**Background**
Owners of domestic pools want the floor and walls cleaned without handling a pole and hose. We need a tracked pool cleaning robot that works under water on its own, scrubs the surface, collects the dirt and is lifted out by hand afterwards.

**Goals**
- Clean the floor and walls of pools up to 9 by 4 m and 2 m deep, in concrete, liner or tile, within a two-hour cycle. It changes course by itself.
- Hold 3 litres of debris, up to 1 kg wet, and catch particles down to 100 micron.
- Let the owner empty it without tools and without turning it over.
- Last five seasons of 60 cycles each.

**Constraints**
- Volume: 40,000 a year.
- Manufactured cost: at most 130 euros, without the supply box and its lead.
- Size: at most 420 mm long, 330 mm wide and 340 mm high, to fit the storage caddy.
- Mass: at most 6.5 kg dry, without the lead.
- Power: the existing poolside supply gives 30 V DC and at most 100 W. It stands 3.5 m from the water's edge.
- Electrical parts are sealed to IP68 and pass a leak test at 0.5 bar.
- Lifting it out full of water loads the lifting point with 150 N. The lead may be pulled with 100 N.
- With the robot closed, a 12 mm test finger must not touch a turning pump part.
- Environment: chlorinated or salt water at 10 to 35 °C, and storage in full sun.

**Design reasoning**

**What the pool asks**

A 9 by 4 m pool, 2 m deep, has 36 m² of floor and 52 m² of wall. A brush 172 mm wide at 0.16 m/s sweeps 0.0275 m²/s, so one pass over 88 m² takes 53 minutes. Two hours allow about two passes, enough for a robot that wanders. The lead needs 9.8 m for the diagonal, 2 m for the depth and 3.5 m to the supply, 15.3 m in all. I buy 16.5 m.

The hard load cases are the wall, where grip is scarce, and the lift-out at 150 N.

**One traction motor and a foot to turn on**

The obvious layout has a motor for each track. A second gearmotor adds 400 g, which the mass limit allows, but also a second shaft seal and motor driver. The cost aim decides against it: one motor drives both tracks.

The robot then needs another way to turn. A hinged foot sits inside the right track, its pivot 57 mm over the floor. Its sole is an arc of 42 mm radius, centred 18.5 mm from the pivot. Going forward it trails. In reverse the floor rolls it under the pivot, where it reaches 42 + 18.5 = 60.5 mm and lifts that track by 3.5 mm. It stops 3° past centre. To start rolling it needs a friction of only 10.8 / 57 = 0.19, so it gets a rubber shoe. The left track then swings the robot round at about 40° a second.

It always turns the same way, so the lead is bought with a sealed swivel.

**Gears that run in the pool**

The gearmotor gives 0.5 N m at 100 rpm. Gears of 25 to 27 teeth drive a cross shaft, and 19 to 57 teeth drive a ring gear inside each rear wheel. The wheels turn at 31 rpm with 1.6 N m between them. At the band's 51 mm radius that is 32 N, well over the few newtons that a climb asks.

If one pinion takes the whole 1 N m peak, its teeth carry 1,080 / 14.25 = 76 N. At module 1.5 and 8 mm width that is about 20 MPa, and half that at rated torque; acetal bears some 25 MPa over the pinion's 3.3 million turns. Nylon would swell in water and bind. The cross shaft is 316 stainless in acetal bushes, close behind the pinions.

**Tracks and brush**

The tracks are endless TPU mouldings. A tensioner would add pieces, so each track is moulded for axles 2.5 mm closer together. The 0.6 % stretch gives about 22 N in each run, and ramps on the wheels' rims help the track on.

The tracks turn the front wheels, and these turn the brush. Its fins reach 51.25 mm from an axle 50 mm high. With sixteen rows, even when the lowest point falls midway between two of them, both still reach down 50.3 mm, so one always touches the floor; twelve rows would leave a gap. The tips run about 14 % faster than the track and therefore scrub.

Vents in the hubs flood the core, as the 0.3 litre of air trapped there would lift the brush with about 3 N.

**Pump, and staying on a wall**

An axial impeller on an upright 50 W motor draws through the hull. It asks about 0.14 N m of the 0.17 N m rated. At an estimated 13 m³/h, water enters the 124 by 26 mm throat at 1.1 m/s, fast enough for sand, whose 1 mm grains sink at about 0.15 m/s.

A jet straight up would only press the robot down. The nozzle turns it rearward at about 45°, so it also drives the robot up a wall. Through the 48 mm outlet, 3.6 kg/s at 2 m/s gives some 7 N, or 5 N each way. The robot weighs about 5 N under water, so empty it climbs with little grip.

Ten vanes over the impeller straighten the jet and pass a ball of 9.8 mm at most, too little for the 12 mm test finger. Eight would pass 11.8 mm, and the scatter of the mouldings could use up the 0.2 mm left. The two more cost a little flow.

**One dry block**

Sealing each motor and the board separately would need three housings. One box with a cover takes them all, and only two shafts and the supply socket pass its walls. Screw holes inside the seal are blind.

At 0.5 bar the cover lifts with 0.05 × 133.5 × 90.5 = 604 N, 60 N on each of ten screws, besides the O-ring's squeeze, which has to be added. A 3 mm O-ring in a 2.3 mm groove is squeezed by 23 %. Inside, where it is dry, stamped galvanised steel carries the motors.

**Emptying and lifting**

A filter reached from below would mean turning over up to 150 N of wet robot. The basket therefore lifts out of the top, under a hinged lid. It slips over the inlet, and a rubber flap stops dirt falling back. Its windows give some 520 cm² of mesh, so the water passes at only 0.07 m/s.

The handle folds flush into the lid. Its pivots lie 116 mm ahead of the lid's hinge and the latch about 216 mm, so the latch takes 150 × 116 / 216 = 81 N. Its hook and its sill lie one over the other, so this load does not tip it out. Two rows of drain slots with flaps empty the hull as it is lifted.

**Floats where they help**

Four foam blocks high in the flanks keep the robot upright, about 0.95 N each. A fifth, of about 0.4 litre, fills the tail and bears up the motors.

**Materials and tools**

At 40,000 a year a mould costs little per piece, so nearly everything is moulded:
- The shells, lid and nozzle are ASA, for the sun. The top shell leaves its mould square to the 9° seam, so that its front legs come free.
- The chassis and motor block are PP-GF30, stiff and hardly affected by water.
- Wheels, gears and latch are acetal; flaps and shoe are pressed EPDM.
- The basket's meshes are moulded in, which saves four frames.

**The lead and the wires**

The lead carries a moulded-on sleeve, caught in the rear hood, which takes the pull. A clamp then bends it over a tooth, and it plugs into the block. The three plugs on the board fit only their own headers. The leads from the cover have a loop, so they are plugged with the cover beside the box.

**Assembly and service**

The motor block is built and leak-tested first. It goes into the chassis after the cross shaft, followed by tail float, hood, lead and pump shroud. The finished body comes down from above and is screwed from below. Brush, foot, wheels, tracks and side plates go on last, so all of these come off without opening the hull. The motor's pinion and its gear lie inside.

**Check against the brief**

- Size: met, 366 by 290 by 301 mm of the 420 by 330 by 340 allowed; the taller body makes it 316 high.
- Mass: met, 5.5 kg of 6.5; the changes below add about 0.1 kg.
- Pool size: met for the lead's length. Coverage in two hours is to be tested, as the path is not planned.
- Walls: to be tested when empty. Missed on smooth tile with a full basket: 3 to 5 N more weight needs a friction of 0.6 to 1, and it slips. Another 0.3 litre of foam, high in the hull, must take off 3 N, which leaves 0.4 at worst with the full jet, but 0.7 if a full basket costs a tenth of the flow, so this climb must be tested. So light, its sinking in salt water and its turns on the floor need testing too. The foam's place has to be worked out, as it must not choke the pump's draw.
- Changing course: to be tested on each surface. On a wall the foot hangs clear, so it turns the robot on the floor only.
- Volume of 3 litres: missed. The inlet's riser leaves 2.75 litres. The basket must grow 15 mm taller, which adds 0.31 litre over its 208 cm² mouth; the body, then 316 mm high, lifts out about a litre more water, some 10 N. How the seam, lid, latch and pump outlet move up with it has to be worked out. The 1 kg load rests on four ribs of the hull's floor; carried out, it hangs from the basket cover's two snap arms, which is to be tested.
- 100 micron: missed overall. The mesh's opening isn't specified yet: the fabric must be bought with 100 micron or less. The riser's 0.2 mm of play on the inlet lets finer dirt round the mesh; a soft EPDM lip must close it. Its shape and its hold have to be worked out: it must follow the basket, which can rise 0.8 mm under the lid, and stay put when the basket is lifted out. The hull's laps of 0.1 to 0.15 mm, without gaskets, let in about a tenth of the flow, but from outside: no dirt leaves the basket by them, and the inlet keeps 0.9 × 1.1 = 1 m/s.
- Emptying: met, without tools. Turned round, the basket stands high and the lid will not shut.
- Power: met. Normal running takes 30 V × 2.4 A = 72 W. If both motors jam, their own limits of 3.4 and 1 A, at 24 V, would let them ask 106 W, so the board also holds both together to 3.5 A: 84 W, which with some 6 W lost in the lead's 33 m of copper, if of 1 mm², makes 90 W of the 100.
- IP68 and 0.5 bar: to be tested on every block.
- Lift of 150 N, or 160 N with the taller body, and pull of 100 N: to be tested.
- Test finger: met. The gaps over the impeller are 9.8 mm, 12 - 9.8 = 2.2 mm less than the finger, and the highest turning part lies 27 mm below the vanes' top. The 14 mm drain slots lie 200 mm under the impeller, out of a finger's reach.
- Life: 600 hours on brushed motors, shaft seals and tracks, to be tested.
- Pool water and sun: to be tested over a season, then on gears aged for five, as chlorine attacks acetal. The pump motor leaves 58 - 42 = 16 W of heat in the sealed block; its temperature in water of 35 °C has to be measured.
- 40,000 a year: met for moulding. At an estimated minute a shot, one mould makes a year's shells in 670 hours, and one the 160,000 keepers in 2,670. Assembly and leak-testing have to be timed.
- Cost: not costed, so the 130 euros aren't shown; a priced parts list is needed before release. The single traction motor, brushed motors and moulded-in mesh serve it; more foam, a taller body and the riser's lip will add to it.

The model that follows doesn't have three of these changes yet: the added foam, the taller basket with its body, and the riser's lip. They alter its pieces and hold up its release. The model doesn't state the mesh's opening yet either.

design.py (build123d, millimetres) builds the pieces and their assembly, and ends with product, the parts list, where each made piece names the folder of its shop programs. Its other words: bodies: what moves as one, the first standing still; joins: how the copies of a body hold; joints: a tree, each at 0 in the pose drawn; after: joints that move first; holds_by: the pair that keeps a setting, or hand, or load; lifted: off the floor for this move; stops: copies that meet at the end of a range; couples: gears, screws, belts and cables; rolls: how it runs on the floor; springs: their two ends; cables: drawn only; order: each copy with the way it comes from, and how far; show: about six seconds of the product at work; comes_out: pulls right out; along: threaded on before the wire is fixed; limbs: a latch, tab or flap that bends as part of its piece; carries: the load of its use; yearly: how many are made in a year; spec: the ratings, loads, sizes and flows of such a product; drives: what moves each axis; tools: tool points with their payload. Part 1 of 3:

FILE: design.py
"""Tracked pool cleaning robot: two motors in a sealed block, two tracks, a turning foot, a front brush, a 2.75 litre basket and a rearward jet."""
import functools
import math

from build123d import *


# x runs across the robot, y toward its rear, z up. The shells are modelled where they stand.
WALL = 3
DRAFT = 1.0
RIB_DRAFT = 0.6
CORE_DRAFT = 0.55  # where a fit allows no more
PLAY = 0.3
SHUT = 0.1  # where the body's walls meet, so that the pump draws through the basket
SIDES = (-1, 1)
BOW = None  # a corner whose blend takes the whole of both sides

# Running gear
FRONT_AXLE = (-129, 50)
REAR_AXLE = (130, 56)
TRACK_X = (101, 142)
TREAD, BAND, TREADS = 3.5, 3, 40
TRACK_TEETH, REAR_TEETH, FRONT_TEETH, TOOTH_HEIGHT = 87, 34, 30, 2.2
STRETCH = 2.5  # the track is moulded for axles so much closer: 0.6 %, 22 N in each run
FACE_X, RECESS_X, WEB_X = 145, 129, 126
HEX, JOURNAL_D, BUSH_D, CHEEK_X = 11, 14, 18, 101
BRUSH_LENGTH, BRUSH_D, SKIN_D, CORE_D = 172, 102.5, 56, 52  # the fins reach 1.25 past the treads, so that a row is always bent on the floor
FIN_ROWS, TAB_PITCH = 16, 25.5
HUB_CATCH, HUB_ARM, HUB_LUG = 13, (21.5, 23.3, 3.5), 4  # depth of the barbs; their arms' faces and half width; half a lug
HUB_VENTS, VENT_CIRCLE, VENT_D = 6, 34, 6
PLATE_SCREWS = [(58, 57), (-62, 57)]
PLATE_SEAT_X, PLATE_BACK_X = 112, 140.3

# Turning foot, on the boss of the right side plate's rear screw
FOOT_PIVOT, FOOT_X, FOOT_HUB = PLATE_SCREWS[0], 96.3, 13
SOLE_R, SOLE_THROW, SOLE_TURN, SOLE_HALF = 42, 18.5, 17, 17  # the sole's centre lies so far from the pivot; its middle looks so far rearward
FOOT_EDGES = (281, 306)  # as seen from the pivot
FOOT_TRAIL = math.degrees(math.acos((FOOT_PIVOT[1] - SOLE_R) / SOLE_THROW))
FOOT_SWING = (-10, round(FOOT_TRAIL + 3, 1))  # forward, to just past centre

# Gears, module 1.5, 20 degrees
MODULE, BACKLASH, GEAR_WIDTH = 1.5, 0.15, 8
MOTOR_TEETH, SHAFT_TEETH, PINION_TEETH, RING_TEETH = 25, 27, 19, 57
GEAR_X, PINION_X, CROSS_PIN_X, CROSS_PIN = 75, 128.5, 71.5, 14
SHAFT_D, SHAFT_FLAT, SHAFT_END, SHAFT_BOSS_X = 7.938, 3.1, 139, 126.5
CLIP_D, CLIP_X, CLIP_WIDTH = 6, 136.6, 0.9
MOTOR_HUB, GEAR_CLIP_X = 4.5, GEAR_X + GEAR_WIDTH + 0.1
SHAFT_ANGLE, MOTOR_ANGLE = 220, 106  # each axis as seen from the one before it


def step(start, distance, angle):
    return start[0] + distance * math.cos(math.radians(angle)), start[1] + distance * math.sin(math.radians(angle))


SHAFT_AXIS = step(REAR_AXLE, MODULE * (RING_TEETH - PINION_TEETH) / 2, SHAFT_ANGLE)
MOTOR_AXIS = step(SHAFT_AXIS, MODULE * (MOTOR_TEETH + SHAFT_TEETH) / 2, MOTOR_ANGLE)

# Chassis
SIDE_IN, SIDE_OUT, RIM_X, TAB_X = 88.6, 92, 100, 110
FLOOR_Z, RAIL_Z, ARCH_Z = 12, 102, 121
CHEEK_R, RIM_R = 45, 50
HOOD_CENTRE, HOOD_R, HOOD_RIBS = (130, 56), 49, 36
RAIL = [(113, 108, 3), (103, 116, 4), (68, 116, 4), (53, RAIL_Z, 5), (-56, RAIL_Z, 18), (-96, ARCH_Z, 12), (-133, ARCH_Z, 12), (-160, 106)]
SHELL_SCREWS, SHELL_PEG = [(95.5, 42, RAIL_Z), (95.5, -30, RAIL_Z)], (82, -114, ARCH_Z)
INLET_Y, INLET, THROAT, THROAT_Z = -36, (170, 26), 124, 48
BULKHEAD_Y, DRAIN_Y, FLOOR_RIBS = 134, 24, (-64, -20, 20, 58)
REAR_DRAIN_Y, DRAIN_SLOT, DRAIN_REACH = 104, (26, 14), 18  # the slots lie so far from their flap's plugs
HOOD_SCREWS, HOOD_SEAT_Z = [(-54, 150), (54, 150)], 80

# Body: the seam rises 9 degrees toward the rear, and the top shell leaves its mould square to it
SLOPE, SEAM_Z, SEAM_GAP = 9, 211.5, SHUT
SEAM = Plane((0, 0, SEAM_Z), (1, 0, 0), (0, -math.sin(math.radians(SLOPE)), math.cos(math.radians(SLOPE))))
# Rows: height over the seam, y of the nose, cheek (x, y), front corner (x, y), half width, rear corner (x, y), y of the tail
UPPER_ROWS = [(-95, -165, (73, -161), (97, -152), 124, (98, 160), 194),
              (-45, -170.5, (73, -165.5), (106, -147), 131, (100, 153), 180),
              (0, -171.5, (72, -166), (111.5, -140.5), 129.5, (99.5, 144.5), 168),
              (35, -164, (72, -158.5), (111, -132), 124.5, (96.5, 136.5), 156),
              (72, -146, (72, -141), (105, -121), 113, (87, 126), 141)]
LOWER_ROWS = [(-135, -156, (66, -153.5), (90, -149), 110, (88, 145), 165.2),  # the tail has draft
              (-45, -170.5, (73, -165.5), (106, -147), 126, (97, 145), 167.2),
              (10, -171.5, (72, -166), (113, -140), 129.8, (100, 144.3), 168.2)]
DECK_ROWS = [(185, 266, 63), (135, 275, 67), (70, 279.5, 75), (0, 276.5, 78), (-70, 266.5, 79), (-125, 253, 77), (-180, 231, 74)]  # y, height and x of the ridges
CROWN_DROP, VALLEY_DEPTH, SHOULDER_R = 21, 10, 4
BELLY = [(175, 190), (120, 148, BOW), (-40, 106, 1), (-58, 114, 4), (-112, 146, BOW), (-172, 108)]  # y and z at the skirt
BELLY_SLOPE, SKIRT_X = 0.7, 99
SCOOP_ROWS = [(197, -124, 47, 61), (228, -123, 56, 82), (241, -109, 60, 89), (280, -108, 78, 106)]  # z, y of its back, half widths there and at the front
GRIP_TOP, GRIP_HALF = 171, (52, 72)
MASK_Z, MASK_EDGE = 179, [(99.5, -151, 118), (113, -137, 208)]
TOWER, GRIP_SCREW = (40, 133.9, 4), (32, -140.4, -2.1)  # the top shell's screws, on and over the seam's plane
SWAGE = (-74, 58, -36.5, 8.5)  # along each flank: its ends, its lower edge over the seam, its height
FLOAT, FLOATS = (19, 72, 80), [(109.5, -20, 158), (103, 56, 164)]  # size; the middle of each one's foot

# Lid, bail, latch and nozzle
LID_SEAM = [(94.5, 293), (85, 265.7, 3), (-18, 270, BOW), (-130, 234.5, 3), (-180, 233.5)]
LEDGE_Z, LEDGE_Y, LID_GAP, LID_BED = 217, -104, 0.7, 0.15  # the lid's gap at its rear, and over its bed
LID_RIB, CROSS_RIBS = 33.3, (-92, -8)  # the ribs' lower edge over the seam, and where two of them cross
HINGE, HINGE_X, LID_OPEN = (110, 266), 88, 96.5
PIVOT, PIVOT_X, BAIL_UP = (-6, 264.6), 101, 90
BAIL_THICK = 4
BAIL = [(0, -113, BOW), (62, -111, 2), (76, -122, 2), (101, -106, 4), (106, -60, BOW), (106, -16, 1), (96, -16, 1), (88, -76, 3), (64, -77, 3), (0, -86, BOW)]
PIN_D, PIN_LENGTH, EYE_WIDTH, EYE_R = 3, 10, 4, 3.6
ARM_HEEL = (117.2, 244)  # where the lid's hinge arm is widest
KEEPER_SCREW, KEEPER_SEAT = 11, -5
LATCH_Y, LATCH_HALF, LATCH_TRAVEL = -102, 37.5, 6
HOOK_HALF, HOOK_REACH, HOOK_FOOT = 15, 4.5, (-100.4, 202)  # how far it reaches under the ledge, and where its ramp begins
POCKET_Z = 225
TRAY_Z, TRAY_SCREW, PRONG_Y = 234.7, (46, -85), -62
SPRING_Z, SPRING_Y, SPRING_D, SPRING_WIRE, SPRING_FREE = 238, (-99.5, -71), 6, 0.7, 34
PUMP_Y, PLINTH_Z, NOZZLE_Z, OUTLET_D = 82, 267.5, 272.5, 48
PLINTH = [(30, 40, 11), (37, 126, 7), (-37, 126, 7), (-30, 40, 11)]
FLARE = [(30, 53, 6), (34, 119, 7), (-34, 119, 7), (-30, 53, 6)]
NOZZLE_ROWS = [(40, 257), (53, 273), (63, 285), (74, 294), (86, 300), (118, 310)]  # y and height of its back
NOZZLE_SCREWS, NOZZLE_SEAT_Z = (46.5, 119), 260.5

# Motor block
BOX_X, BOX_Y, BOX_Z, BOX_WALL = (-68, 58), (34, 117), (45.5, 94.5), 3.5
FLANGE, FLANGE_THICK, GROOVE, CORD = 14, 4.2, (1.8, 5.7, 2.3), 3
BOX_SCREWS = [(x, y) for x in (-62, -24, 14, 52) for y in (BOX_Y[0] - 9.5, BOX_Y[1] + 9.5)] + [(BOX_X[0] - 9.5, 75), (BOX_X[1] + 9.5, 58)]
BOX_FEET, FOOT_Z = [(x, y) for x in (-48, 42) for y in (46, 88)], 33
COVER_Z, TOWER_Z, TOWER_D = 108, 192, 60
MOTOR_FACE_X, SEAL_X, GEARMOTOR_D, SADDLES = 53, 69, 36, ((45, -11), (-20, 0))  # each saddle's x, and its top over the motor's axis
MOTOR_BOLTS = [step(MOTOR_AXIS, 14, a) for a in range(0, 360, 90)]
BRACKET, BRACKET_Z, BRACKET_SCREWS = 1.21, 68, [(46.5, 50), (46.5, 70)]
BRACKET_R, BRACKET_FOOT = 17.7, (42.5, 45, 75)  # its head round the motor; its foot's edge and ends
PUMP_BOLTS = [step((0, PUMP_Y), 19, a) for a in (65, 155, 245, 335)]
STRAP_HALF = 16  # leaves room for insulated receptacles on the pump motor's tabs
PUMP_LENGTH, STRAP, STRAP_SCREW, BUFFER = 86, 2.28, 38, (18, 2.5, 2)  # the O-ring under the pump motor: bore, cord, and its height when squeezed
STRAP_Z = TOWER_Z - BOX_WALL - PUMP_LENGTH - BUFFER[2]
SEAL_BORE, SEAL_D, SEAL_WIDTH, SEAL_Z = 8, 16, 7, 201
SUPPLY_AT, COLLAR, SOCKET_RING = (-53, 48), 19, (13, 1.5, 1.15)  # across the socket's flats; its O-ring's bore, cord and groove
CLAMP_AT, CLAMP_SCREW, CABLE_D, SADDLE_Z = (-31, 111), 8.5, 6, 3.1
DAM_Y, NOTCH_Z, NECK = (122.7, 125.9), 115.5, 8.2  # the cable sleeve's square neck lies in the hood's dam
CABLE_Z = NOTCH_Z - SHUT - NECK / 2
POST_R, POST_ANGLE = 44, 20
POSTS = [step((0, PUMP_Y), POST_R, POST_ANGLE + a) for a in (0, 180)]
SHROUD_Z, SHROUD_D, LEG_X, VANES = 214, 66, 36, 10
SHROUD_STEP, SHROUD_TOP, OUTLET_SEAL = 261, 263, (51, 57.6, 5)  # the foam ring on the shroud's step: bore, outside, free height
IMPELLER_Z, IMPELLER_HUB, BLADE_THICK, BLADE_EDGE = 215, 18, 3, 1
BOARD_AT, BOARD = (-11, 55.5, 57), (102, 40, 1.6)
BOARD_HOLES = [(x, y) for x in (-47, 47) for y in (-15.5, 15.5)]
SOCKETS = {"J1": (-36, -12, 3.96, 1.7, 16.5), "J2": (-36, 11, 2.5, 1, 9.8), "J3": (34, 11, 5.5, 1.4, 22.5)}  # place, pitch, holes and height of three plugs that fit only their own header

# Basket, 2.75 litres of the 3 asked
BASKET_Z, BASKET_RIM, BASKET_WALL = (32, 222), 2, 2.4  # its rim lies parallel to the seam, so far over it
BASKET_HALF, BASKET_REAR = (83, 92.5), (17, 22)
BASKET_FRONT = [(32, -66), (76, -70), (128, -97), (222, -100)]
DUCT_TOP, FUNNEL = 80, (5, 7)  # how much wider its mouth is, and how high
HANDLE_Y, HANDLE_WIDTH, HANDLE_Z, HANDLE_GRIP = -32, 18, 26.5, 50
COVER_LIP, LIP_DEPTH, LIP_THICK = [(88.4, -97.3, 3), (89.2, 18.7, 3)], 5, 1.6  # its corners follow the basket's inside
WEB_AT, WEB_THICK, WEB_END = 80, 2.4, 6
COVER_RIBS, COVER_RIB = (-86, -10), (1.9, 18)  # each one's y; thickness and depth
FLAP, FLAP_PLUGS = (136, 36, 1.5), (-50, 0, 50)
MESH = 0.3

# Thread-forming screws for plastics, A4: pilot hole, boss and clearance hole
SMALL, MEDIUM, LARGE = (2.3, 6.5, 3.3), (2.8, 8, 4), (3.3, 9, 4.6)

LOW = (Align.CENTER, Align.CENTER, Align.MIN)
HIGH = (Align.CENTER, Align.CENTER, Align.MAX)


def tan(angle):
    return math.tan(math.radians(angle))


def contour(corners, at, grow=0.0, soft=False):
    """A closed outline through corners (u, v, how far its rounding reaches along each side), each side moved out by grow.
    at(u, v) puts it in space. Roundings are arcs; soft ones, for the sculpted forms, are parabolas."""
    points, reach = [Vector(*c[:2]) for c in corners], [c[2] if len(c) > 2 else 0 for c in corners]
    count = len(points)
    way = math.copysign(1, sum(points[i - 1].cross(points[i]).Z for i in range(count)))
    normals = [(points[i] - points[i - 1]).normalized().cross(Vector(0, 0, way)) for i in range(count)]
    turns = list(zip(normals, normals[1:] + normals[:1]))
    points = [p + (a + b) * (grow / (1 + a.dot(b))) for p, (a, b) in zip(points, turns)]
    if not soft:
        reach = [r and max(r + grow * way * a.cross(b).Z / (1 + a.dot(b)), r / 5) for r, (a, b) in zip(reach, turns)]

    def leave(i, j):
        side = points[j % count] - points[i]
        return points[i] + side.normalized() * (side.length - reach[j % count] if reach[i] is BOW else reach[i])

    edges = []
    for i in range(count):
        before, corner, after, following = (at(p.X, p.Y) for p in (leave(i, i - 1), points[i], leave(i, i + 1), leave((i + 1) % count, i)))
        if reach[i] != 0:
            edges.append(Edge.make_bezier(before, corner, after) if soft or reach[i] is BOW else Edge.make_tangent_arc(before, corner - before, after))
        if (following - after).length > 1e-6:
            edges.append(Edge.make_line(after, following))
    return Wire(edges)


def ruled(*wires):
    """A solid with straight sides from each outline to the next: planes and cones wherever the edges allow."""
    faces = [Face(wires[0]), Face(wires[-1])]
    for lower, upper in zip(wires, wires[1:]):
        for a, b in zip(lower.edges(), upper.edges()):
            p, q, r, s = a @ 0, a @ 1, b @ 1, b @ 0
            if a.geom_type == b.geom_type == GeomType.LINE and abs((q - p).cross(s - p).normalized().dot(r - p)) < 1e-7:
                faces.append(Face(Wire.make_polygon([p, q, r, s])))
            elif a.geom_type == b.geom_type == GeomType.CIRCLE and (b.arc_center - a.arc_center).cross(a.normal()).length + (a % 0 - b % 0).length + (a % 1 - b % 1).length < 1e-6:
                faces.append(Face.revolve(Edge.make_line(p, s), math.degrees(a.length / a.radius), Axis(a.arc_center, (p - a.arc_center).cross(a % 0))))
            else:
                faces.append(Face.make_surface_from_curves(a, b))
    return Solid(Shell(faces)).fix()


def both_sides(half):
    """A half outline with its mirror image."""
    return [*half, *[(-c[0], *c[1:]) for c in reversed(half) if c[0]]]


def across(corners, x0, x1, grow=0.0, draft=0.0):
    """A side outline (y, z) drawn from x0 to x1, narrowing by its draft."""
    start = contour(corners, lambda y, z: Vector(x0, y, z), grow)
    if not draft:
        return Solid.extrude(Face(start), (x1 - x0, 0, 0))
    return ruled(start, contour(corners, lambda y, z: Vector(x1, y, z), grow - abs(x1 - x0) * tan(draft)))


def along(corners, y0, y1, grow=0.0, draft=0.0):
    """A front outline (x, z) drawn from y0 to y1."""
    start = contour(corners, lambda x, z: Vector(x, y0, z), grow)
    if not draft:
        return Solid.extrude(Face(start), (0, y1 - y0, 0))
    return ruled(start, contour(corners, lambda x, z: Vector(x, y1, z), grow - abs(y1 - y0) * tan(draft)))


def stacked(rows):
    """A solid through plan outlines: rows of (z, corners, grow)."""
    return ruled(*[contour(corners, lambda x, y: Vector(x, y, z), grow) for z, corners, grow in rows])


def upright(corners, z0, z1, grow=0.0, draft=0.0):
    """A plan outline (x, y) drawn from z0 to z1."""
    if not draft:
        return Solid.extrude(Face(contour(corners, lambda x, y: Vector(x, y, z0), grow)), (0, 0, z1 - z0))
    return stacked([(z0, corners, grow), (z1, corners, grow - abs(z1 - z0) * tan(draft))])


def oblong(u0, u1, v0, v1, reach=0):
    return [(u0, v0, reach), (u1, v0, reach), (u1, v1, reach), (u0, v1, reach)]


def peg(start, way, length, d, draft=0.0):
    """A round boss or hole from start, d across there and narrowing by its draft."""
    plane = Plane(start, z_dir=way)
    return Solid.make_cone(d / 2, d / 2 - length * tan(draft), length, plane) if draft else Solid.make_cylinder(d / 2, length, plane)


def pilot(start, way, depth, size):
    """The hole for a thread-forming screw, with its lead-in."""
    return peg(start, way, depth, size[0] + 0.1, CORE_DRAFT).fuse(peg(start, way, 0.6, size[0] + 1.1, 45))


def turned(profile, plane=Plane.XY):
    """A profile (radius, height) turned about the plane's normal."""
    return Solid.revolve(Face(contour(profile, lambda r, h: plane.from_local_coords((r, 0, h)))), 360, Axis(plane.origin, plane.z_dir))


def pair(*shapes):
    """Features of the left side, with those of the right."""
    return [*shapes, *[s.mirror(Plane.YZ) for s in shapes]]


UP, DOWN, OUT, IN = (0, 0, 1), (0, 0, -1), (1, 0, 0), (-1, 0, 0)


# The body's outer forms. Each takes an inset: 0 is the skin, WALL the room inside it.

def bow(a, middle, b):
    """The corner whose blend runs from a through middle to b."""
    return 2 * middle[0] - (a[0] + b[0]) / 2, 2 * middle[1] - (a[1] + b[1]) / 2, BOW


def girth(row, inset, lift=0.0):
    """The body's outline at one row."""
    height, nose, cheek, front, half, rear, tail = row
    plan = [(0, 2 * nose - cheek[1], BOW), (*cheek, 16), (*front, 7), bow(front, (half, 20), rear), (*rear, 5), (66, tail - 4, 12), (0, tail + 2, BOW)]
    return contour(both_sides(plan), lambda x, y: Vector(x, y, SEAM_Z + height + lift + y * tan(SLOPE)), -inset, soft=True)


@functools.cache
def flanks(upper, inset):
    """Nose, sides and tail, above or below the seam."""
    return Solid.make_loft([girth(row, inset) for row in (UPPER_ROWS if upper else LOWER_ROWS)])


def lip_room(inset, half_length):
    """What lies inside the stepped lip along each side of the seam."""
    return Solid.extrude(Face(girth(UPPER_ROWS[2], inset, -4)), (0, 0, 7)) & upright(oblong(-150, 150, -half_length, half_length), 150, 300)


@functools.cache
def crown(inset):
    """All that lies under the arched top."""
    wires = []
    for y, z, _ in DECK_ROWS:
        edge = z + 6.3 - CROWN_DROP - inset
        wires.append(contour([(140, 60), (140, edge), (0, edge + 2 * CROWN_DROP, BOW), (-140, edge), (-140, 60)], lambda x, z: Vector(x, y, z)))
    return Solid.make_loft(wires)


@functools.cache
def valley(inset):
    """The channel between the two ridges."""
    wires = []
    for y, z, x in DECK_ROWS:
        x, z = x + 0.35 * inset, z - inset
        half = [(0, z - VALLEY_DEPTH + 6, BOW), (x - 13, z - VALLEY_DEPTH, 3), (x - 1, z + 0.4, 4), (x + 14, z + 2), (x + 14, z + 30)]
        wires.append(contour(both_sides(half), lambda x, z: Vector(x, y * 1.01, z), soft=True))
    return Solid.make_loft(wires)


def tail_recess(rows, inset):
    """The recess between the rear pillars: rows of (z, y of its back, half width)."""
    return stacked([(z, both_sides([(0, y + 3, BOW), (half, y, 2), (half + (200 - y) * 0.14, 200)]), inset) for z, y, half in rows])


def scoop(inset):
    """The hollow in front of the latch."""
    return stacked([(z - inset * (0.45 if k else 1), both_sides([(back, y, 2), (front, -180)]), inset) for k, (z, y, back, front) in enumerate(SCOOP_ROWS)])


@functools.cache
def upper_body(inset):
    with BuildPart() as body:
        add(flanks(True, inset))
        add(crown(inset), mode=Mode.INTERSECT)
        if not inset:
            fillet(max(body.faces().filter_by(lambda f: f.normal_at().Z > 0.8), key=lambda f: f.area).edges(), SHOULDER_R)
        add(valley(inset), mode=Mode.SUBTRACT)
        add(tail_recess([(215, 159, 57), (295, 134, 61)], inset), mode=Mode.SUBTRACT)
        add(scoop(inset), mode=Mode.SUBTRACT)
    return body.part


def grip(inset):
    """The hand's way in, over the brush, and the finger room behind the bar."""
    top, foot = GRIP_HALF
    way_in = stacked([(88, oblong(-foot - 6, foot + 6, -190, -99, 3), inset), (GRIP_TOP + inset, oblong(-top, top, -190, -120, 3), inset)])
    return way_in, upright(oblong(4 - top, top - 4, -151, -123.5, 5), GRIP_TOP - 5, 182 + inset, inset, 5)


def under_belly(inset):
    """All that lies under the left side's sloping belly and wheel arch."""
    belly = Face(contour([*BELLY, (-172, 20), (175, 20)], lambda y, z: Vector(SKIRT_X - 40, y, z - 40 * BELLY_SLOPE + inset * 1.3)))
    return Solid.extrude(belly, (80, 0, 80 * BELLY_SLOPE))


def underside(inset):
    """What is taken away outside the skirt."""
    skirt = both_sides([(86, -190), (SKIRT_X + 1.4, -70, 30), (SKIRT_X + 1.4, 76, 24), (80, 132, 4), (0, 137, BOW)])
    with BuildPart() as room:
        add(pair(under_belly(inset)))
        add(across([(110, 118), (180, 188), (180, 60), (110, 60)], -130, 130, inset))
        add(upright(skirt, 80, 200, -inset - 1.2, -2), mode=Mode.SUBTRACT)
    return room.part


@functools.cache
def lower_body(inset):
    with BuildPart() as body:
        add(flanks(False, inset))
        add(underside(inset), mode=Mode.SUBTRACT)
        add(tail_recess([(70, 124, 58), (168 + inset, 126, 56.8), (172 + inset, 146, 57.5), (180 + 0.4 * inset, 151, 58), (260, 152.6, 57)], inset), mode=Mode.SUBTRACT)
        add(grip(inset), mode=Mode.SUBTRACT)
    return body.part


@functools.cache
def deck(inset):
    return crown(inset) - valley(inset)


def over_seam(height):
    return SEAM * upright(oblong(-300, 300, -320, 320), height, 250)


def mask(grow):
    """Where the top shell comes down over the front legs; at each corner the seam runs square through the wall."""
    top, foot = GRIP_HALF
    plan = lambda x, y: both_sides([(56, -158), (56, y + 7), (x - 5.25, y + 7), (x + 90, y - 120)])
    legs = stacked([(z + way * grow, plan(x, y), grow) for (x, y, z), way in zip(MASK_EDGE, SIDES)])
    return legs.cut(along(both_sides([(foot + 10.5, 88), (top + 2, MASK_Z, 6)]), -330, -100, -grow))


def over_rails(grow):
    """All that stands over the chassis' top edge and the rear hood."""
    hood = HOOD_CENTRE[1] + HOOD_R + SHUT
    return across([(320, hood), (121, hood), *RAIL, (-320, 106), (-320, 400), (320, 400)], -300, 300, grow)


def lid_room(grow):
    """The lid's share of the body."""
    with BuildPart() as room:
        add(across([*LID_SEAM, (-180, 293)], -150, 150, grow))
        add(along(both_sides([(55, LEDGE_Z, 2), (95, LEDGE_Z + 40)]), -175, -85, grow))
        add(upright(PLINTH, 245, 310, 7 - grow, 3), mode=Mode.SUBTRACT)
    return room.part


# Shells, lid and nozzle

def rooted(feature, room, way=UP):
    """A boss or rib, ended in the middle of the wall that it meets on its way out of the room."""
    point, normal = max(room.find_intersection_points(Axis(feature.center(), way)), key=lambda hit: hit[0].dot(Vector(way)))
    return feature.split(Plane(point + normal * WALL / 2, z_dir=normal), Keep.BOTTOM)


def tower(inset):
    """A hollow post on the tail's overhang; it widens rearward for a driver that stands square to the seam."""
    x, v, height = TOWER
    top = SEAM.from_local_coords((x, v, height - inset))
    foot = oblong(x - 6.6, x + 6.6, top.Y - 6.6, top.Y + 6.6 + (top.Z - 166) * tan(SLOPE), 4)
    return ruled(contour(foot, lambda a, b: Vector(a, b, 166 - inset / 2), -inset), contour(oblong(-5.8, 5.8, -5.8, 5.8, 4), lambda a, b: SEAM.from_local_coords((x + a, v + b, height - inset)), -inset))


def grip_seat(inset):
    """A screw's seat in the grip's roof."""
    x, v, height = GRIP_SCREW
    return SEAM * peg((x, v, height - inset), DOWN, 3.6 + inset, 9.6 - 1.6 * inset, -SLOPE - 2)


def flank_rib(y, foot, top):
    """A rib across the flank, its edge at x = foot and x = top. It ends under the basket's rim; the front two lead the basket in."""
    rib = along([(foot, RAIL_Z - 1), (top, 215), (top, 240), (135, 240), (135, RAIL_Z - 1)], y - 2, y + 2) & upright(oblong(80, 140, y - 1.65, y + 1.65), RAIL_Z - 1, 240, 0, CORE_DRAFT)
    return rib.split(SEAM.offset(BASKET_RIM - 2.5), Keep.BOTTOM)


def float_seat(x, y, z, s):
    """The fin and the ledge that one end of a float is pushed down onto."""
    end = y + s * FLOAT[1] / 2
    fin = upright(oblong(x - 1.5, x + 1.5, end + s * 3, end - s * 7), z - 46, z + 37, 0, CORE_DRAFT)
    return fin.fuse(upright(oblong(x - 7, x + 7, end - s * 4.5 - 1.2, end - s * 4.5 + 1.2), z - 46, z, 0, RIB_DRAFT))


def swage():
    """The shallow lens in the left flank: its floor rises straight from the flank, to a bowed step."""
    front, rear, low, high = SWAGE
    at = lambda y, rise: (y, SEAM_Z + low + rise + y * tan(SLOPE))
    girdle = (flanks(False, 0) & Face(Plane((0, *at(0, 0)), z_dir=SEAM.z_dir))).face()
    way = Vector(tan(DRAFT), 0, 1)
    lens = across([at(front - 8, -2), at(rear + 8, -2), (*at((front + rear) / 2, 2 * high + 2), BOW)], 115, 140)
    return lens - Solid.extrude(girdle.translate(way * -5), way * 25)


def cable_notch(grow):
    return along(both_sides([(44, 104), (37, NOTCH_Z, 2)]), 115, 140, grow)


def make_lower_shell():
    """The body below the seam, open at the bottom, with the carrying grip in its front."""
    with BuildPart() as seam_cut:
        add(over_seam(-SEAM_GAP / 2))
        add(lip_room(1.6, 125), mode=Mode.SUBTRACT)
    with BuildPart() as posts:
        ends = sorted({y + s * (FLOAT[1] / 2 + 2) for _, y, _ in FLOATS for s in SIDES})
        add([flank_rib(y, *edge) for y, edge in zip(ends, ((89.3, 92.6), (89.3, 92.6), (94, 96)))])
        add([*[float_seat(*at, s) for at in FLOATS for s in SIDES], tower(0), grip_seat(0)])
        add(lower_body(2.1), mode=Mode.INTERSECT)
        add(over_rails(0), mode=Mode.INTERSECT)
    with BuildPart() as shell:
        add(lower_body(0))
        add(over_rails(0), mode=Mode.INTERSECT)
        add(seam_cut.part, mode=Mode.SUBTRACT)
        add(mask(SEAM_GAP), mode=Mode.SUBTRACT)
        add(lower_body(WALL), mode=Mode.SUBTRACT)
        add(pair(*posts.part.solids()))
        holes = [SEAM * peg((x, v, height - 3), UP, 4, size[2], -SLOPE / 2) for (x, v, height), size in ((TOWER, MEDIUM), (GRIP_SCREW, SMALL))]
        add(pair(tower(2), grip_seat(2), *holes), mode=Mode.SUBTRACT)
        # Bosses for the screws that come up beside the tracks, and a peg over each end of the brush
        x, y, z = SHELL_PEG
        add(pair(*[peg(at, UP, 14, MEDIUM[1] - 0.6, DRAFT) for at in (*SHELL_SCREWS, SHELL_PEG)], upright(oblong(x - 12, x + 11.5, y - 1.2, y + 1.2), z, z + 12, 0, DRAFT)))
        add(pair(peg(SHELL_PEG, DOWN, WALL, MEDIUM[2] - PLAY, 4)))
        add(pair(*[pilot(at, UP, 11.5, MEDIUM) for at in SHELL_SCREWS], peg((x, y, z + 14), DOWN, 11.5, 3.2, DRAFT)), mode=Mode.SUBTRACT)
        add([cable_notch(0), *pair(swage())], mode=Mode.SUBTRACT)
    return shell.part


HINGE_SEAT = Location((HINGE_X, *HINGE), (SLOPE, 0, 0))
PIVOT_SEAT = Location((PIVOT_X, *PIVOT))


def keeper_mount(seat, height):
    """Two pads over a pin, and the boss that takes its keeper."""
    pads = [upright(oblong(s * 3.9 - 1.4, s * 3.9 + 1.4, -3, 5), PIN_D / 2 + 0.15, height, 0, -DRAFT) for s in SIDES]
    boss = peg((0, KEEPER_SCREW, KEEPER_SEAT), UP, height - KEEPER_SEAT, SMALL[1], -DRAFT)
    return [seat * s for s in (*pads, boss)]


def keeper_hole(seat):
    return seat * pilot((0, KEEPER_SCREW, KEEPER_SEAT), UP, 8.5, SMALL)


def cup(y, grow):
    """A pocket in the plinth for one of the nozzle's bosses."""
    return peg((0, y, NOZZLE_SEAT_Z - grow), UP, PLINTH_Z - NOZZLE_SEAT_Z + (grow - 1 if grow else 1), SMALL[1] + 0.5 + 1.6 * grow, -SLOPE - 1.5)


def hinge_slot(grow):
    return across([(20, 255), (96, 255), (96, 273.2), (20, 273.2)], HINGE_X - 2.8 - grow, HINGE_X + 2.8 + grow, grow)


@functools.cache
def top_room(inset):
    """The room under the top shell."""
    with BuildPart() as room:
        add(upper_body(inset))
        add(lid_room(LID_GAP + inset).translate((0, 0, LID_GAP - LID_BED)), mode=Mode.SUBTRACT)
        add(upright(PLINTH, PLINTH_Z - inset, 290, 0.4 + inset, -SLOPE - 2), mode=Mode.SUBTRACT)
    return room.part


def make_top_shell():
    """The body above the seam: front legs, scoop, the lid's bed and the nozzle's plinth."""
    with BuildPart() as share:
        add(over_seam(SEAM_GAP / 2))
        add(mask(0))
        add(lip_room(1.35, 126).translate((0, 0, 0.3)), mode=Mode.SUBTRACT)
    # Screw bosses, and a rib that keeps each float down
    bosses = [SEAM * peg(TOWER, UP, 40, MEDIUM[1], -RIB_DRAFT), SEAM * peg(GRIP_SCREW, UP, 12, SMALL[1], -DRAFT)]
    bosses += [(SEAM * upright(oblong(x - 4, x + 4, y - 16.7, y - 15.3), 15, 70, 0, -RIB_DRAFT)).split(Plane.XY.offset(z + FLOAT[2])) for x, y, z in FLOATS]
    with BuildPart() as shell:
        add(top_room(0))
        add(share.part, mode=Mode.INTERSECT)
        add(top_room(WALL), mode=Mode.SUBTRACT)
        add(pair(*[rooted(b, top_room(WALL), SEAM.z_dir) for b in bosses + keeper_mount(HINGE_SEAT, 14)]))
        add([cup(y, 2) for y in NOZZLE_SCREWS])
        add([cup(y, 0) for y in NOZZLE_SCREWS], mode=Mode.SUBTRACT)
        add([peg((0, y, NOZZLE_SEAT_Z + 1), DOWN, 5, SMALL[2]) for y in NOZZLE_SCREWS], mode=Mode.SUBTRACT)
        add(peg(Vector(0, PUMP_Y, PLINTH_Z - WALL / 2) - SEAM.z_dir * 8, SEAM.z_dir, 16, OUTLET_D), mode=Mode.SUBTRACT)
        # The basket's well, with room for the bail's keepers and the lid's hooks
        ledge = SEAM.to_local_coords(Vector(0, LEDGE_Y, LEDGE_Z - LID_BED - WALL)).Y
        add(SEAM * upright(both_sides([(98.6, ledge, 6), (98.6, -32, 2), (PIVOT_X + 8, -32, 2), (PIVOT_X + 8, 22, 2), (98.6, 22, 2), (98.6, 34, 6)]), 5, 80), mode=Mode.SUBTRACT)
        add(across([(LEDGE_Y + 1, LEDGE_Z - 3.1), (LEDGE_Y - 3.1, LEDGE_Z + 1), (LEDGE_Y + 1, LEDGE_Z + 1)], -HOOK_HALF - 4, HOOK_HALF + 4), mode=Mode.SUBTRACT)  # the latch's lead-in
        add(across([(88.2, 274.5), (93, 283), (88.2, 283)], -110, 110), mode=Mode.SUBTRACT)  # room for the lid's rear edge to swing
        add(pair(hinge_slot(0), keeper_hole(HINGE_SEAT)), mode=Mode.SUBTRACT)
        add(pair(SEAM * pilot(TOWER, UP, 28.5, MEDIUM), SEAM * pilot(GRIP_SCREW, UP, 8.2, SMALL)), mode=Mode.SUBTRACT)
    return shell.part


def bail_recess(inset):
    """The bail's bed, with room at its ends for it to rise, and in front for its lower edge to swing."""
    bed = [(x, PIVOT[0] - 8 if y > -20 else y - 1 if y < -100 else y, reach) for x, y, reach in BAIL]
    return upright(both_sides(bed), 236, 285, 0.3 + inset, -RIB_DRAFT) - deck(BAIL_THICK + PLAY + inset)


def finger_pocket(inset):
    return upright(oblong(-LATCH_HALF - 0.8, LATCH_HALF + 0.8, -140, LATCH_Y + 4.5, 2), POCKET_Z - inset, 270, inset, -DRAFT)


def latch_window(grow):
    return upright(oblong(-LATCH_HALF - 0.5, LATCH_HALF + 0.5, LATCH_Y, LATCH_Y + 15), 215, 262, grow)


def eye_slot(grow):
    """Where the bail's eye passes through the lid; its rear end is the bail's stop."""
    y, z = PIVOT
    return across([(y - 27, z - 9), (y + 3.9, z - 9), (y + 3.8, z), (y + 4.8, z + 9), (y - 27, z + 9)], PIVOT_X - 2.4, PIVOT_X + 2.4, grow)


def hook_gap(grow):
    """The room inside the lid's hinge arm."""
    y, z = HINGE
    return across([(85.6, 285), (86.2, 240.5, 8), (y - EYE_R - 0.3, 240.5, 6), (y - EYE_R + 0.2, 285)], HINGE_X - 3, HINGE_X + 3, grow)


def hook():
    """The lid's hinge arm, which dips under the top shell's shoulder."""
    y, z = HINGE
    heel, low = ARM_HEEL[0], 229.5
    side = [(74.5, 275.3), (75.2, low, 16), (heel - 0.3, low, 12), ARM_HEEL, (y + EYE_R, z), (y + EYE_R - 0.1, z + EYE_R, EYE_R - 0.2), (y - EYE_R, z + EYE_R, EYE_R - 0.1), (y - EYE_R - 0.5, z - 10), (87, z - 10), (87, 275.3)]
    with BuildPart() as arm:
        add(across(side, HINGE_X - 3, HINGE_X + 3))
        add(upright(oblong(HINGE_X - EYE_WIDTH / 2, HINGE_X + EYE_WIDTH / 2, 60, 130), 276, 225, 0.1, RIB_DRAFT), mode=Mode.INTERSECT)
    return arm.part


@functools.cache
def lid_hollow(inset):
    with BuildPart() as room:
        add(upper_body(inset))
        add(bail_recess(inset), mode=Mode.SUBTRACT)
        add(finger_pocket(inset), mode=Mode.SUBTRACT)
    return room.part


def lid_ribs():
    """Two beams from the hinge arms past the bail's pivots, and two across. They carry the full robot to the latch, and keep the basket down."""
    x = HINGE_X - 0.6
    front, middle = (SEAM.from_local_coords((0, v, LID_RIB + 1)) for v in CROSS_RIBS)
    beam = SEAM * upright(oblong(x - 0.8, x + 0.8, CROSS_RIBS[0] - 1, 86), LID_RIB, LID_RIB + 40, 0, -CORE_DRAFT)
    cross = lambda at, start: upright(oblong(start, x, at.Y - 0.8, at.Y + 0.8), at.Z, 285, 0, -CORE_DRAFT)
    return cross(middle, -x).fuse(*pair(beam, cross(front, LATCH_HALF + 2.3))) & lid_hollow(WALL / 2)


def make_lid():
    """Covers the basket; it carries the bail and the latch."""
    ribs = [*keeper_mount(PIVOT_SEAT, 10), peg((*TRAY_SCREW, TRAY_Z), UP, 25, SMALL[1], -DRAFT)]
    ribs += [upright(oblong(28, 30, *ends), TRAY_Z + 3.5, 265, 0, -DRAFT) for ends in ((-86.3, -82), (-70, PRONG_Y + LATCH_TRAVEL))]  # over the latch's prongs
    lips = [upright(oblong(-140, 140, 79.5, 81.1), 260, 290, 0, -DRAFT), upright(PLINTH, 260, 290, 7.7, -DRAFT)]  # they close the lid to its bed at the rear
    with BuildPart() as lid:
        add(lid_hollow(0))
        add(lid_room(0), mode=Mode.INTERSECT)
        add(lid_hollow(WALL).cut(*lips), mode=Mode.SUBTRACT)
        add([*pair(*[rooted(r, lid_hollow(WALL)) for r in ribs], hook()), lid_ribs()])
        add(pair(peg((68, -120, 240.5), (7, -5.3, 9.7), 14.2, 5, 5)))  # a bead in the crease between the scoop and the bail's bed
        add([latch_window(0), *pair(hook_gap(0), eye_slot(0))], mode=Mode.SUBTRACT)
        add(pair(keeper_hole(PIVOT_SEAT), pilot((*TRAY_SCREW, TRAY_Z), UP, 12, SMALL), peg((HINGE_X - 4, *HINGE), OUT, 8, PIN_D + 0.2)), mode=Mode.SUBTRACT)
    return lid.part


def make_bail():
    """Lies flush in the lid and folds up as its handle."""
    y, z = PIVOT
    with BuildPart() as eye:
        add(across([(y - 26, z + 0.5), (y - 14, z - 2.6), (y - 0.4, z - 3.4), (y + 0.6, z + 3.4), (y - 10, z + 5), (y - 26, z + 2)], PIVOT_X - 3, PIVOT_X + 3))
        add(peg((PIVOT_X - 3, y, z), OUT, 6, 2 * EYE_R))
        add(upright(oblong(PIVOT_X - EYE_WIDTH / 2, PIVOT_X + EYE_WIDTH / 2, -40, 0), 272, 255, 0.1, DRAFT), mode=Mode.INTERSECT)
    with BuildPart() as underneath:
        add(deck(BAIL_THICK))
        add(upright(oblong(-59, 59, -120, -109.5), 242, 250, 0, -DRAFT), mode=Mode.SUBTRACT)  # the front lip
        add(along(both_sides([(LATCH_HALF + 3, 240), (LATCH_HALF + 0.5, 246.8, 2)]), -121, -107.5))  # its notch over the latch
    with BuildPart() as bail:
        add(upright(both_sides(BAIL), 236, 285, -0.2, -RIB_DRAFT))
        add(deck(0), mode=Mode.INTERSECT)
        add([underneath.part, upright(oblong(-7, 7, -83.5, -75, 1), 265, 245, 0, DRAFT)], mode=Mode.SUBTRACT)  # and a notch in the bar's rear edge
        add(pair(eye.part))
        add(pair(peg((PIVOT_X - 4, y, z), OUT, 8, PIN_D + 0.2)), mode=Mode.SUBTRACT)
    return bail.part


def nozzle_hood(inset):
    """The nozzle's back and sides; its mouth is cut from it."""
    arches = [contour(both_sides([(30.5, 235), (26, z - 3 - 0.3 * inset, 8), (0, z + 4 - 0.3 * inset, BOW)]), lambda x, h, y=y: Vector(x, y + 0.5 * inset, h), -inset, soft=True) for y, z in NOZZLE_ROWS]
    return Solid.make_loft(arches)


def behind_mouth(grow):
    return across([(76, 310.5), (123, 262), (140, 262), (140, 330), (76, 330)], -40, 40, grow)


def nozzle_room(inset):
    with BuildPart() as room:
        add(nozzle_hood(inset))
        add(upright([(-28.5, 30), (28.5, 30), (28.5, 113, 19), (-28.5, 113, 19)], 250, 320, -inset, DRAFT), mode=Mode.INTERSECT)
    return room.part


def under_flare(grow):
    return stacked([(NOZZLE_Z - 3, FLARE, grow - 1.4), (NOZZLE_Z + 0.8 + grow, FLARE, grow - 4.4)])


def make_nozzle():
    """Turns the jet rearward."""
    with BuildPart() as nozzle:
        add(nozzle_hood(0))
        add(behind_mouth(0), mode=Mode.SUBTRACT)
        add(upright(oblong(-40, 40, 30, 130), 230, NOZZLE_Z - 1), mode=Mode.SUBTRACT)
        add(stacked([(PLINTH_Z, PLINTH, 0), (NOZZLE_Z - 1.5, PLINTH, -0.1), (NOZZLE_Z, PLINTH, -1.2)]))
        add(stacked([(NOZZLE_Z - 0.5, FLARE, 0), (NOZZLE_Z + 3, FLARE, -3.2)]))
        add(upright(PLINTH, PLINTH_Z - 1, NOZZLE_Z - 2.5, -1.8, 2), mode=Mode.SUBTRACT)
        add([nozzle_room(2.5), under_flare(0)], mode=Mode.SUBTRACT)
        for y in NOZZLE_SCREWS:
            add(peg((0, y, NOZZLE_SEAT_Z), UP, NOZZLE_Z - NOZZLE_SEAT_Z - 0.2, SMALL[1], -DRAFT))
            add(pilot((0, y, NOZZLE_SEAT_Z), UP, 9.5, SMALL), mode=Mode.SUBTRACT)
    return nozzle.part


def make_keeper():
    """Shuts a hinge pin in, ends and all; its cheeks run on past the screw's boss."""
    top, half = PIN_D / 2 + 0.15, PIN_LENGTH / 2 + 0.2
    with BuildPart() as keeper:
        add(upright(oblong(-half - 1.5, half + 1.5, -4.2, KEEPER_SCREW + 4.5, 1.5), KEEPER_SEAT - 2.5, top, 0, DRAFT))
        add(upright(oblong(-2.35, 2.35, -8, 7), KEEPER_SEAT - 3, 3, 0, -DRAFT), mode=Mode.SUBTRACT)
        add(upright(oblong(-3.7, 3.7, 6, 20), KEEPER_SEAT, 3, 0, -DRAFT), mode=Mode.SUBTRACT)
        with BuildSketch(Plane.YZ):
            with Locations((0, 2)):
                SlotCenterToCenter(4, PIN_D + 0.1, rotation=90)
        extrude(amount=half, both=True, mode=Mode.SUBTRACT)
        add(peg((0, KEEPER_SCREW, -10), UP, 10, SMALL[2]), mode=Mode.SUBTRACT)
    return keeper.part


def make_latch():
    """A ribbed bar that the fingers press back. Its sill lies on the lid and its hook under the top shell's ledge, one over the other, so that a load can't tip it out."""
    back, under, sill, tip = LATCH_Y + 2.5, LEDGE_Z - LID_BED - WALL - 0.2, POCKET_Z + 0.1, LEDGE_Y - HOOK_REACH
    with BuildPart() as hook:  # a shelf on three ramps
        add(across([(back, HOOK_FOOT[1]), HOOK_FOOT, (tip, under - 1.3), (tip, under - 0.07), (LATCH_Y, under), (back, under)], -HOOK_HALF - 1, HOOK_HALF + 1))
        add(along(oblong(-HOOK_HALF, HOOK_HALF, 190, 220), LATCH_Y + 1.6, tip - 1, 0, RIB_DRAFT) + along(oblong(-HOOK_HALF, HOOK_HALF, 190, 220), LATCH_Y + 1.6, back), mode=Mode.INTERSECT)
        add(pair(along(oblong(1, HOOK_HALF - 2.2, 190, under - 2.5), LATCH_Y, tip - 1, 0, -DRAFT)), mode=Mode.SUBTRACT)
    with BuildPart() as latch:
        add(along(both_sides([(HOOK_HALF, under), (HOOK_HALF, sill), (LATCH_HALF, sill, 1), (LATCH_HALF, 247.2), (0, 249.6, BOW)]), LATCH_Y, back))  # its top closes the way under the bail
        add(along(oblong(-LATCH_HALF + 1, LATCH_HALF - 1, 242.9, 245.4), LATCH_Y, LATCH_Y - 6, 0, DRAFT))
        add([along(oblong(k * 5.7 - 1.3, k * 5.7 + 1.3, 238, 245, 1), LATCH_Y, LATCH_Y - 7, 0, 2) for k in range(-6, 7)])
        # Sill, hook, guide prongs and the spring's peg
        add([along(oblong(-LATCH_HALF + 1, LATCH_HALF - 1, sill, sill + 2.4), LATCH_Y, LATCH_Y - LATCH_TRAVEL - 1.5, 0, RIB_DRAFT), hook.part])
        add(pair(along(oblong(22, LATCH_HALF - 0.3, TRAY_Z + 0.1, TRAY_Z + 3.3), back, PRONG_Y, 0, CORE_DRAFT)))
        add(peg((0, back, SPRING_Z), (0, 1, 0), 7, SPRING_D - 2 * SPRING_WIRE - 0.5, 2))
    return latch.part


def make_latch_tray():
    """Guides the latch, stops it and seats its spring."""
    x, y = TRAY_SCREW
    front, rear, guide = LATCH_Y + 2.5 + LATCH_TRAVEL, SPRING_Y[1], PRONG_Y + LATCH_TRAVEL
    with BuildPart() as tray:
        add(upright(both_sides([(x + 6, front, 2), (x + 6, y + 8, 4), (LATCH_HALF + 3, guide + 2, 2)]), TRAY_Z, TRAY_Z - 2.4))
        add(pair(upright(oblong(LATCH_HALF, LATCH_HALF + 2, front + 4, guide), TRAY_Z, TRAY_Z + 3)))
        add(pair(upright(oblong(SPRING_D / 2 + 0.4, SPRING_D / 2 + 2.4, front + 4, rear + 1), TRAY_Z, TRAY_Z + 7, 0, DRAFT)))
        add(upright(oblong(-8, 8, rear, rear + 2.3), TRAY_Z, TRAY_Z + 7.5, 0, RIB_DRAFT))
        add(pair(peg((x, y, TRAY_Z + 1), DOWN, 5, SMALL[2])), mode=Mode.SUBTRACT)
    return tray.part


def make_latch_spring():
    with BuildPart() as spring:
        with BuildSketch():
            Circle(SPRING_D / 2)
            Circle(SPRING_D / 2 - SPRING_WIRE, mode=Mode.SUBTRACT)
        extrude(amount=SPRING_Y[1] - SPRING_Y[0])
    return spring.part


def make_float():
    """Closed-cell foam that keeps the robot upright and light in the water."""
    width, length, height = FLOAT
    with BuildPart() as foam:
        with BuildSketch():
            RectangleRounded(width, length, 3)
        extrude(amount=height, taper=DRAFT)
        for s in SIDES:
            add(upright(oblong(-1, 1, s * length / 2 - 6.3, s * length / 2 + 6.3), -1, 90, 0, -0.5), mode=Mode.SUBTRACT)
    return foam.part


def make_tail_float():
    """Fills the tail behind the bulkhead, where it bears up the motors; it is notched for the hood's two posts and clears the drain slots."""
    y, z = HOOD_CENTRE
    front = BULKHEAD_Y + 1.45
    side = [(front, z), (front + 1.8, 101.2), (y + 10, 100.7), (y + HOOD_R - 8, 91.5, BOW), (y + HOOD_R - 3.2, z), (y + HOOD_R - 7, 24.5, BOW), (y + 12, FLOOR_Z + WALL + 0.3), (front + 0.6, 22)]
    with BuildPart() as foam:
        add([upright(oblong(-SIDE_IN - PLAY, SIDE_IN + PLAY, y, 190), z, end, 0, DRAFT) for end in (0, 110)])
        add(across(side, -100, 100), mode=Mode.INTERSECT)
        add([upright(oblong(x - 7.7, x + 7.7, y - 9, v + 7.7, 7.5), z, end, 0, -DRAFT) for x, v in HOOD_SCREWS for end in (0, 110)], mode=Mode.SUBTRACT)
    return foam.part


# Chassis and hoods

def between_sides(way):
    """The room between the chassis' side walls, opening upward (1) or downward (-1)."""
    start = FLOOR_Z if way > 0 else ARCH_Z
    lean = lambda z: SIDE_IN + (z - start) * way * tan(RIB_DRAFT)
    return along(both_sides([(lean(-10), -10), (lean(150), 150)]), -210, 210)


def tub(inset):
    """The inside of the chassis, in side view."""
    y, z = HOOD_CENTRE
    return [(-75, FLOOR_Z), (-77, 76, 14), (-103, 118.5), (-103, 140), (205, 140), (205, z + inset), (y + HOOD_R, z + inset), (y + HOOD_R - 3, 21, BOW), (y + 11, FLOOR_Z)]

def bay():
    """The brush's bay, in side view."""
    return [(-205, -5), (-205, 100), (-158, 103.5), (-132, ARCH_Z - WALL, 12), (-103, ARCH_Z - WALL, 2), (-77, 76, 14), (-74.5, -5)]


def side_outline():
    return [(REAR_AXLE[0], 9), (REAR_AXLE[0], 105.9), *RAIL, (-160, 102.6), (-147, 99), (-147, 60), (FRONT_AXLE[0], 9)]


def post(x, y, top, inset):
    """A hollow post on the chassis' floor; a screw goes up through it."""
    return peg((x, y, top - inset), DOWN, top - 8 + inset, 13.2 - 2 * inset, -DRAFT)


def throat(inset):
    length, width = INLET
    plan = lambda half, grow: oblong(-half - grow, half + grow, INLET_Y - width / 2 - grow, INLET_Y + width / 2 + grow, 5)
    low, high = (FLOOR_Z + 1, THROAT_Z - 1) if inset else (FLOOR_Z - 1, THROAT_Z + 1)
    lead_in = [(THROAT_Z, plan(THROAT / 2, 0), inset - 1)] if inset else []
    return stacked([(low, plan(length / 2, 0.6), 1.3 * inset), (26 + inset, plan(THROAT / 2, 0.3), inset), (high, plan(THROAT / 2, 0), inset), *lead_in])


def keyhole(x0, grow):
    """The fork in a cheek: the brush's journal comes up its slot, and the bush then locks it."""
    y, z = FRONT_AXLE
    slot = across(oblong(y - JOURNAL_D / 2 - PLAY, y + JOURNAL_D / 2 + PLAY, -5, z), x0, CHEEK_X + 1, grow, -RIB_DRAFT)
    return slot.fuse(peg((x0, y, z), OUT, CHEEK_X + 1 - x0, BUSH_D + 2 * grow))


def foot_stop(edge, swing, s):
    """Where a peg of 4 mm meets one of the turning foot's edges at the end of its swing."""
    return step(step(FOOT_PIVOT, 38, edge - swing), FOOT_HUB / 2 - 0.5 + 2, edge - swing + s * 90)


def make_chassis():
    """One tub with the brush's hood, the inlet and both sides' axle seats."""
    pocket = [(REAR_AXLE[0], 9), (REAR_AXLE[0], 105.9), *RAIL[:-1], (-162, 104.9), (-144, 99.5), (-144, 60), (FRONT_AXLE[0], 9), (-98, 9), (-98, -10), (107, -10), (107, 9)]
    with BuildPart() as side:
        add(across(side_outline(), SIDE_OUT - 0.5, RIM_X, 0, RIB_DRAFT))
        for axle, radius in ((FRONT_AXLE, CHEEK_R), (REAR_AXLE, RIM_R)):
            add(peg((SIDE_OUT - 0.5, *axle), OUT, RIM_X - SIDE_OUT + 0.5, 2 * radius, RIB_DRAFT))
        add(across(pocket, SIDE_OUT, RIM_X + 1, -WALL, -RIB_DRAFT), mode=Mode.SUBTRACT)
        for axle, radius in ((FRONT_AXLE, CHEEK_R), (REAR_AXLE, RIM_R)):
            add(peg((SIDE_OUT, *axle), OUT, 9, 2 * (radius - WALL), -RIB_DRAFT), mode=Mode.SUBTRACT)
        # Tabs that keep the track's upper run down
        add(across(oblong(70, 101, 113.15, 115.85, 1.1), RIM_X - 2, TAB_X, 0, DRAFT))
        add(across(oblong(-128, -103, 103.6, 106.8, 1.2), SIDE_OUT - 0.5, TAB_X, 0, DRAFT))
        # Stub axle, cheek boss, the cross shaft's bearing and the side plate's bosses
        add(peg((SIDE_OUT - 0.5, *REAR_AXLE), OUT, RECESS_X + PLAY - SIDE_OUT + 0.5, 9.4, RIB_DRAFT))
        for wide, high in ((7.2, 1.5), (1.5, 7.2)):
            add(across(oblong(REAR_AXLE[0] - wide, REAR_AXLE[0] + wide, REAR_AXLE[1] - high, REAR_AXLE[1] + high, 0.6), SIDE_OUT - 0.5, WEB_X - 0.5, 0, RIB_DRAFT))
        add(peg((SIDE_OUT - 0.5, *REAR_AXLE), OUT, CHEEK_X - SIDE_OUT + 0.5, 22, DRAFT) - peg((SIDE_OUT, *REAR_AXLE), OUT, 12, 16.6, -DRAFT))
        add(peg((SIDE_OUT - 0.5, *FRONT_AXLE), OUT, CHEEK_X - SIDE_OUT + 0.5, BUSH_D + 6.5, DRAFT))
        add(peg((SIDE_OUT - 0.5, *SHAFT_AXIS), OUT, SHAFT_BOSS_X - SIDE_OUT + 0.5, 18, RIB_DRAFT))
        add([peg((SIDE_OUT - 0.5, y, z), OUT, PLATE_SEAT_X - SIDE_OUT + 0.5, MEDIUM[1] + 0.6, RIB_DRAFT) for y, z in PLATE_SCREWS])
        add([pilot((PLATE_SEAT_X, y, z), IN, 19, MEDIUM) for y, z in PLATE_SCREWS], mode=Mode.SUBTRACT)
        add(pilot((RECESS_X + PLAY, *REAR_AXLE), IN, 36, LARGE), mode=Mode.SUBTRACT)
    with BuildPart() as chassis:
        with BuildSketch(Plane.YZ):
            add(Face(contour(side_outline(), Vector)))
            with Locations(FRONT_AXLE):
                Circle(CHEEK_R)
            with Locations(REAR_AXLE):
                Circle(RIM_R)
        extrude(amount=SIDE_OUT - 0.5, both=True)
        add(pair(side.part))
        add([peg((0.5 - SIDE_OUT, *foot_stop(*stop)), IN, 7.5, 4.15, DRAFT) for stop in zip(FOOT_EDGES, FOOT_SWING[::-1], SIDES)])  # the turning foot's stops
        add(across(tub(-WALL), -100, 100, -WALL) & between_sides(1), mode=Mode.SUBTRACT)
        add(across(bay(), -100, 100) & between_sides(-1), mode=Mode.SUBTRACT)
        # The front hood's bowed lip and three ribs
        add(upright([(-88, -155), (-88, -159.5), (0, -171, BOW), (88, -159.5), (88, -155)], 102.9, 105.8))
        for x in (-40, 0, 40):
            add(across([(-131, 119), (-137, 121, BOW), (-158, 107.6), (-156, 106)], x - 0.9, x + 0.9))
        # Inlet, the basket's rests and sloped guides, the bulkhead, floor ribs and posts
        add(throat(2.4))
        add(pair(upright(oblong(73, 76, -12, 14), FLOOR_Z + 1, BASKET_Z[0], 0, DRAFT), upright(oblong(73, 76, -73, -58), FLOOR_Z + 1, BASKET_Z[0], 0, DRAFT)))
        front, half = BASKET_FRONT[0][1] - 0.7, BASKET_HALF[0] + 0.7
        add(pair(across([(front + 0.3, FLOOR_Z + 1), (front, 35), (-74.6, 68), (-73, FLOOR_Z + 1)], 43, 47) & upright(oblong(43.8, 46.2, -80, -60), FLOOR_Z + 1, 70, 0, CORE_DRAFT)))
        for y in (-45, 0):
            add(pair(along([(half - 0.3, FLOOR_Z + 1), (half, 36), (90.2, 101), (90.2, FLOOR_Z + 1)], y - 2, y + 2) & upright(oblong(80, 95, y - 1.5, y + 1.5), FLOOR_Z + 1, 102, 0, CORE_DRAFT)))
        add(across([(BULKHEAD_Y - 1.8, FLOOR_Z + 1), (BULKHEAD_Y + 1.8, FLOOR_Z + 1), (BULKHEAD_Y + 0.8, 101.3), (BULKHEAD_Y - 0.8, 101.3)], -91, 91))
        add([upright(oblong(x - 1.2, x + 1.2, DRAIN_Y + 8, BULKHEAD_Y), FLOOR_Z + 1, 30, 0, DRAFT) for x in FLOOR_RIBS] + [upright(oblong(-90, 90, 65.8, 68.2), FLOOR_Z + 1, 29, 0, DRAFT)])
        posts = [(x, y, FOOT_Z) for x, y in BOX_FEET] + [(x, y, HOOD_SEAT_Z) for x, y in HOOD_SCREWS]
        add([post(x, y, z + 2, 0) for x, y, z in posts])
        add([peg((x, y, z), UP, 3, MEDIUM[1] + PLAY, -10) for x, y, z in posts], mode=Mode.SUBTRACT)
        add(across([(-80, -5), (-80, FLOOR_Z), *tub(0)[:-5:-1], (205, -5)], -100, 100) & between_sides(-1), mode=Mode.SUBTRACT)
        add([throat(0), *[post(x, y, z - 0.3, 2.5) for x, y, z in posts]], mode=Mode.SUBTRACT)
        add([peg((x, y, z + 1), DOWN, 6, MEDIUM[2]) for x, y, z in posts], mode=Mode.SUBTRACT)
        add(pair(*[peg((x, y, z + 1), DOWN, 4.5, MEDIUM[2]) for x, y, z in (*SHELL_SCREWS, SHELL_PEG)]), mode=Mode.SUBTRACT)
        add(pair(keyhole(SIDE_IN - 1, 0), peg((SHAFT_BOSS_X, *SHAFT_AXIS), IN, 10, 12), peg((SHAFT_BOSS_X - 10, *SHAFT_AXIS), IN, 29, 11.6, RIB_DRAFT)), mode=Mode.SUBTRACT)
        # Drain slots and the holes for their flaps' plugs; the rear row empties the hull when it hangs by its grip
        with BuildSketch(Plane.XY.offset(FLOOR_Z - 1)):
            with Locations((0, DRAIN_Y - DRAIN_REACH)):
                with GridLocations(31, 1, 4, 1):
                    SlotOverall(*DRAIN_SLOT)
            with Locations((0, REAR_DRAIN_Y + DRAIN_REACH)):
                with GridLocations(FLOOR_RIBS[2] - FLOOR_RIBS[1], 1, 3, 1):
                    SlotOverall(*DRAIN_SLOT)
            with Locations([(x, y) for x in FLAP_PLUGS for y in (DRAIN_Y, REAR_DRAIN_Y)]):
                Circle(2)
            with Locations((-25, BULKHEAD_Y + 4.6), (25, BULKHEAD_Y + 4.6)):
                SlotOverall(26, 4)
        extrude(amount=WALL + 2, mode=Mode.SUBTRACT)
    return chassis.part


def hood_side():
    y, z = HOOD_CENTRE
    reach = HOOD_R * tan(22.5)
    return [(y - 60, z - 10), (y - 60, z + HOOD_R), (y, z + HOOD_R), (y + reach, z + HOOD_R, BOW), step(HOOD_CENTRE, HOOD_R, 45), (y + HOOD_R, z + reach, BOW), (y + HOOD_R, z), (y + HOOD_R, z - 10)]


def vents(grow):
    """The slot along the hood's lower edge, with two bars."""
    y, z = HOOD_CENTRE
    return [along([(x0 - 1, z - 1), (x1 + 1, z - 1), (x1 - 1, z + 4.5), (x0 + 1, z + 4.5)], y + 40, y + 60, grow) for x0, x1 in ((-66, -52), (-48, 34), (38, 66))]


def hood_ears(grow):
    """Two tongues that follow the rails, and close the corners where the shell leaves them."""
    return pair(over_rails(WALL + SHUT - grow) & upright(oblong(79, 89.4, 101, DAM_Y[0] + 2), 95, 120))


def hump(inset):
    """The swelling that fills the shell's notch."""
    base = HOOD_CENTRE[1] + HOOD_R - 4
    arch = lambda y, half, rise: contour([(-half, 0), (half, 0), (0, 2 * rise, BOW)], lambda x, h: Vector(x, y + h * tan(2), base + h - inset))
    return Solid.make_loft([arch(DAM_Y[0] + 0.6 + 0.8 * inset, 30, 13), arch(128.5, 29, 11), arch(137 - 0.8 * inset, 24, 2.5)])
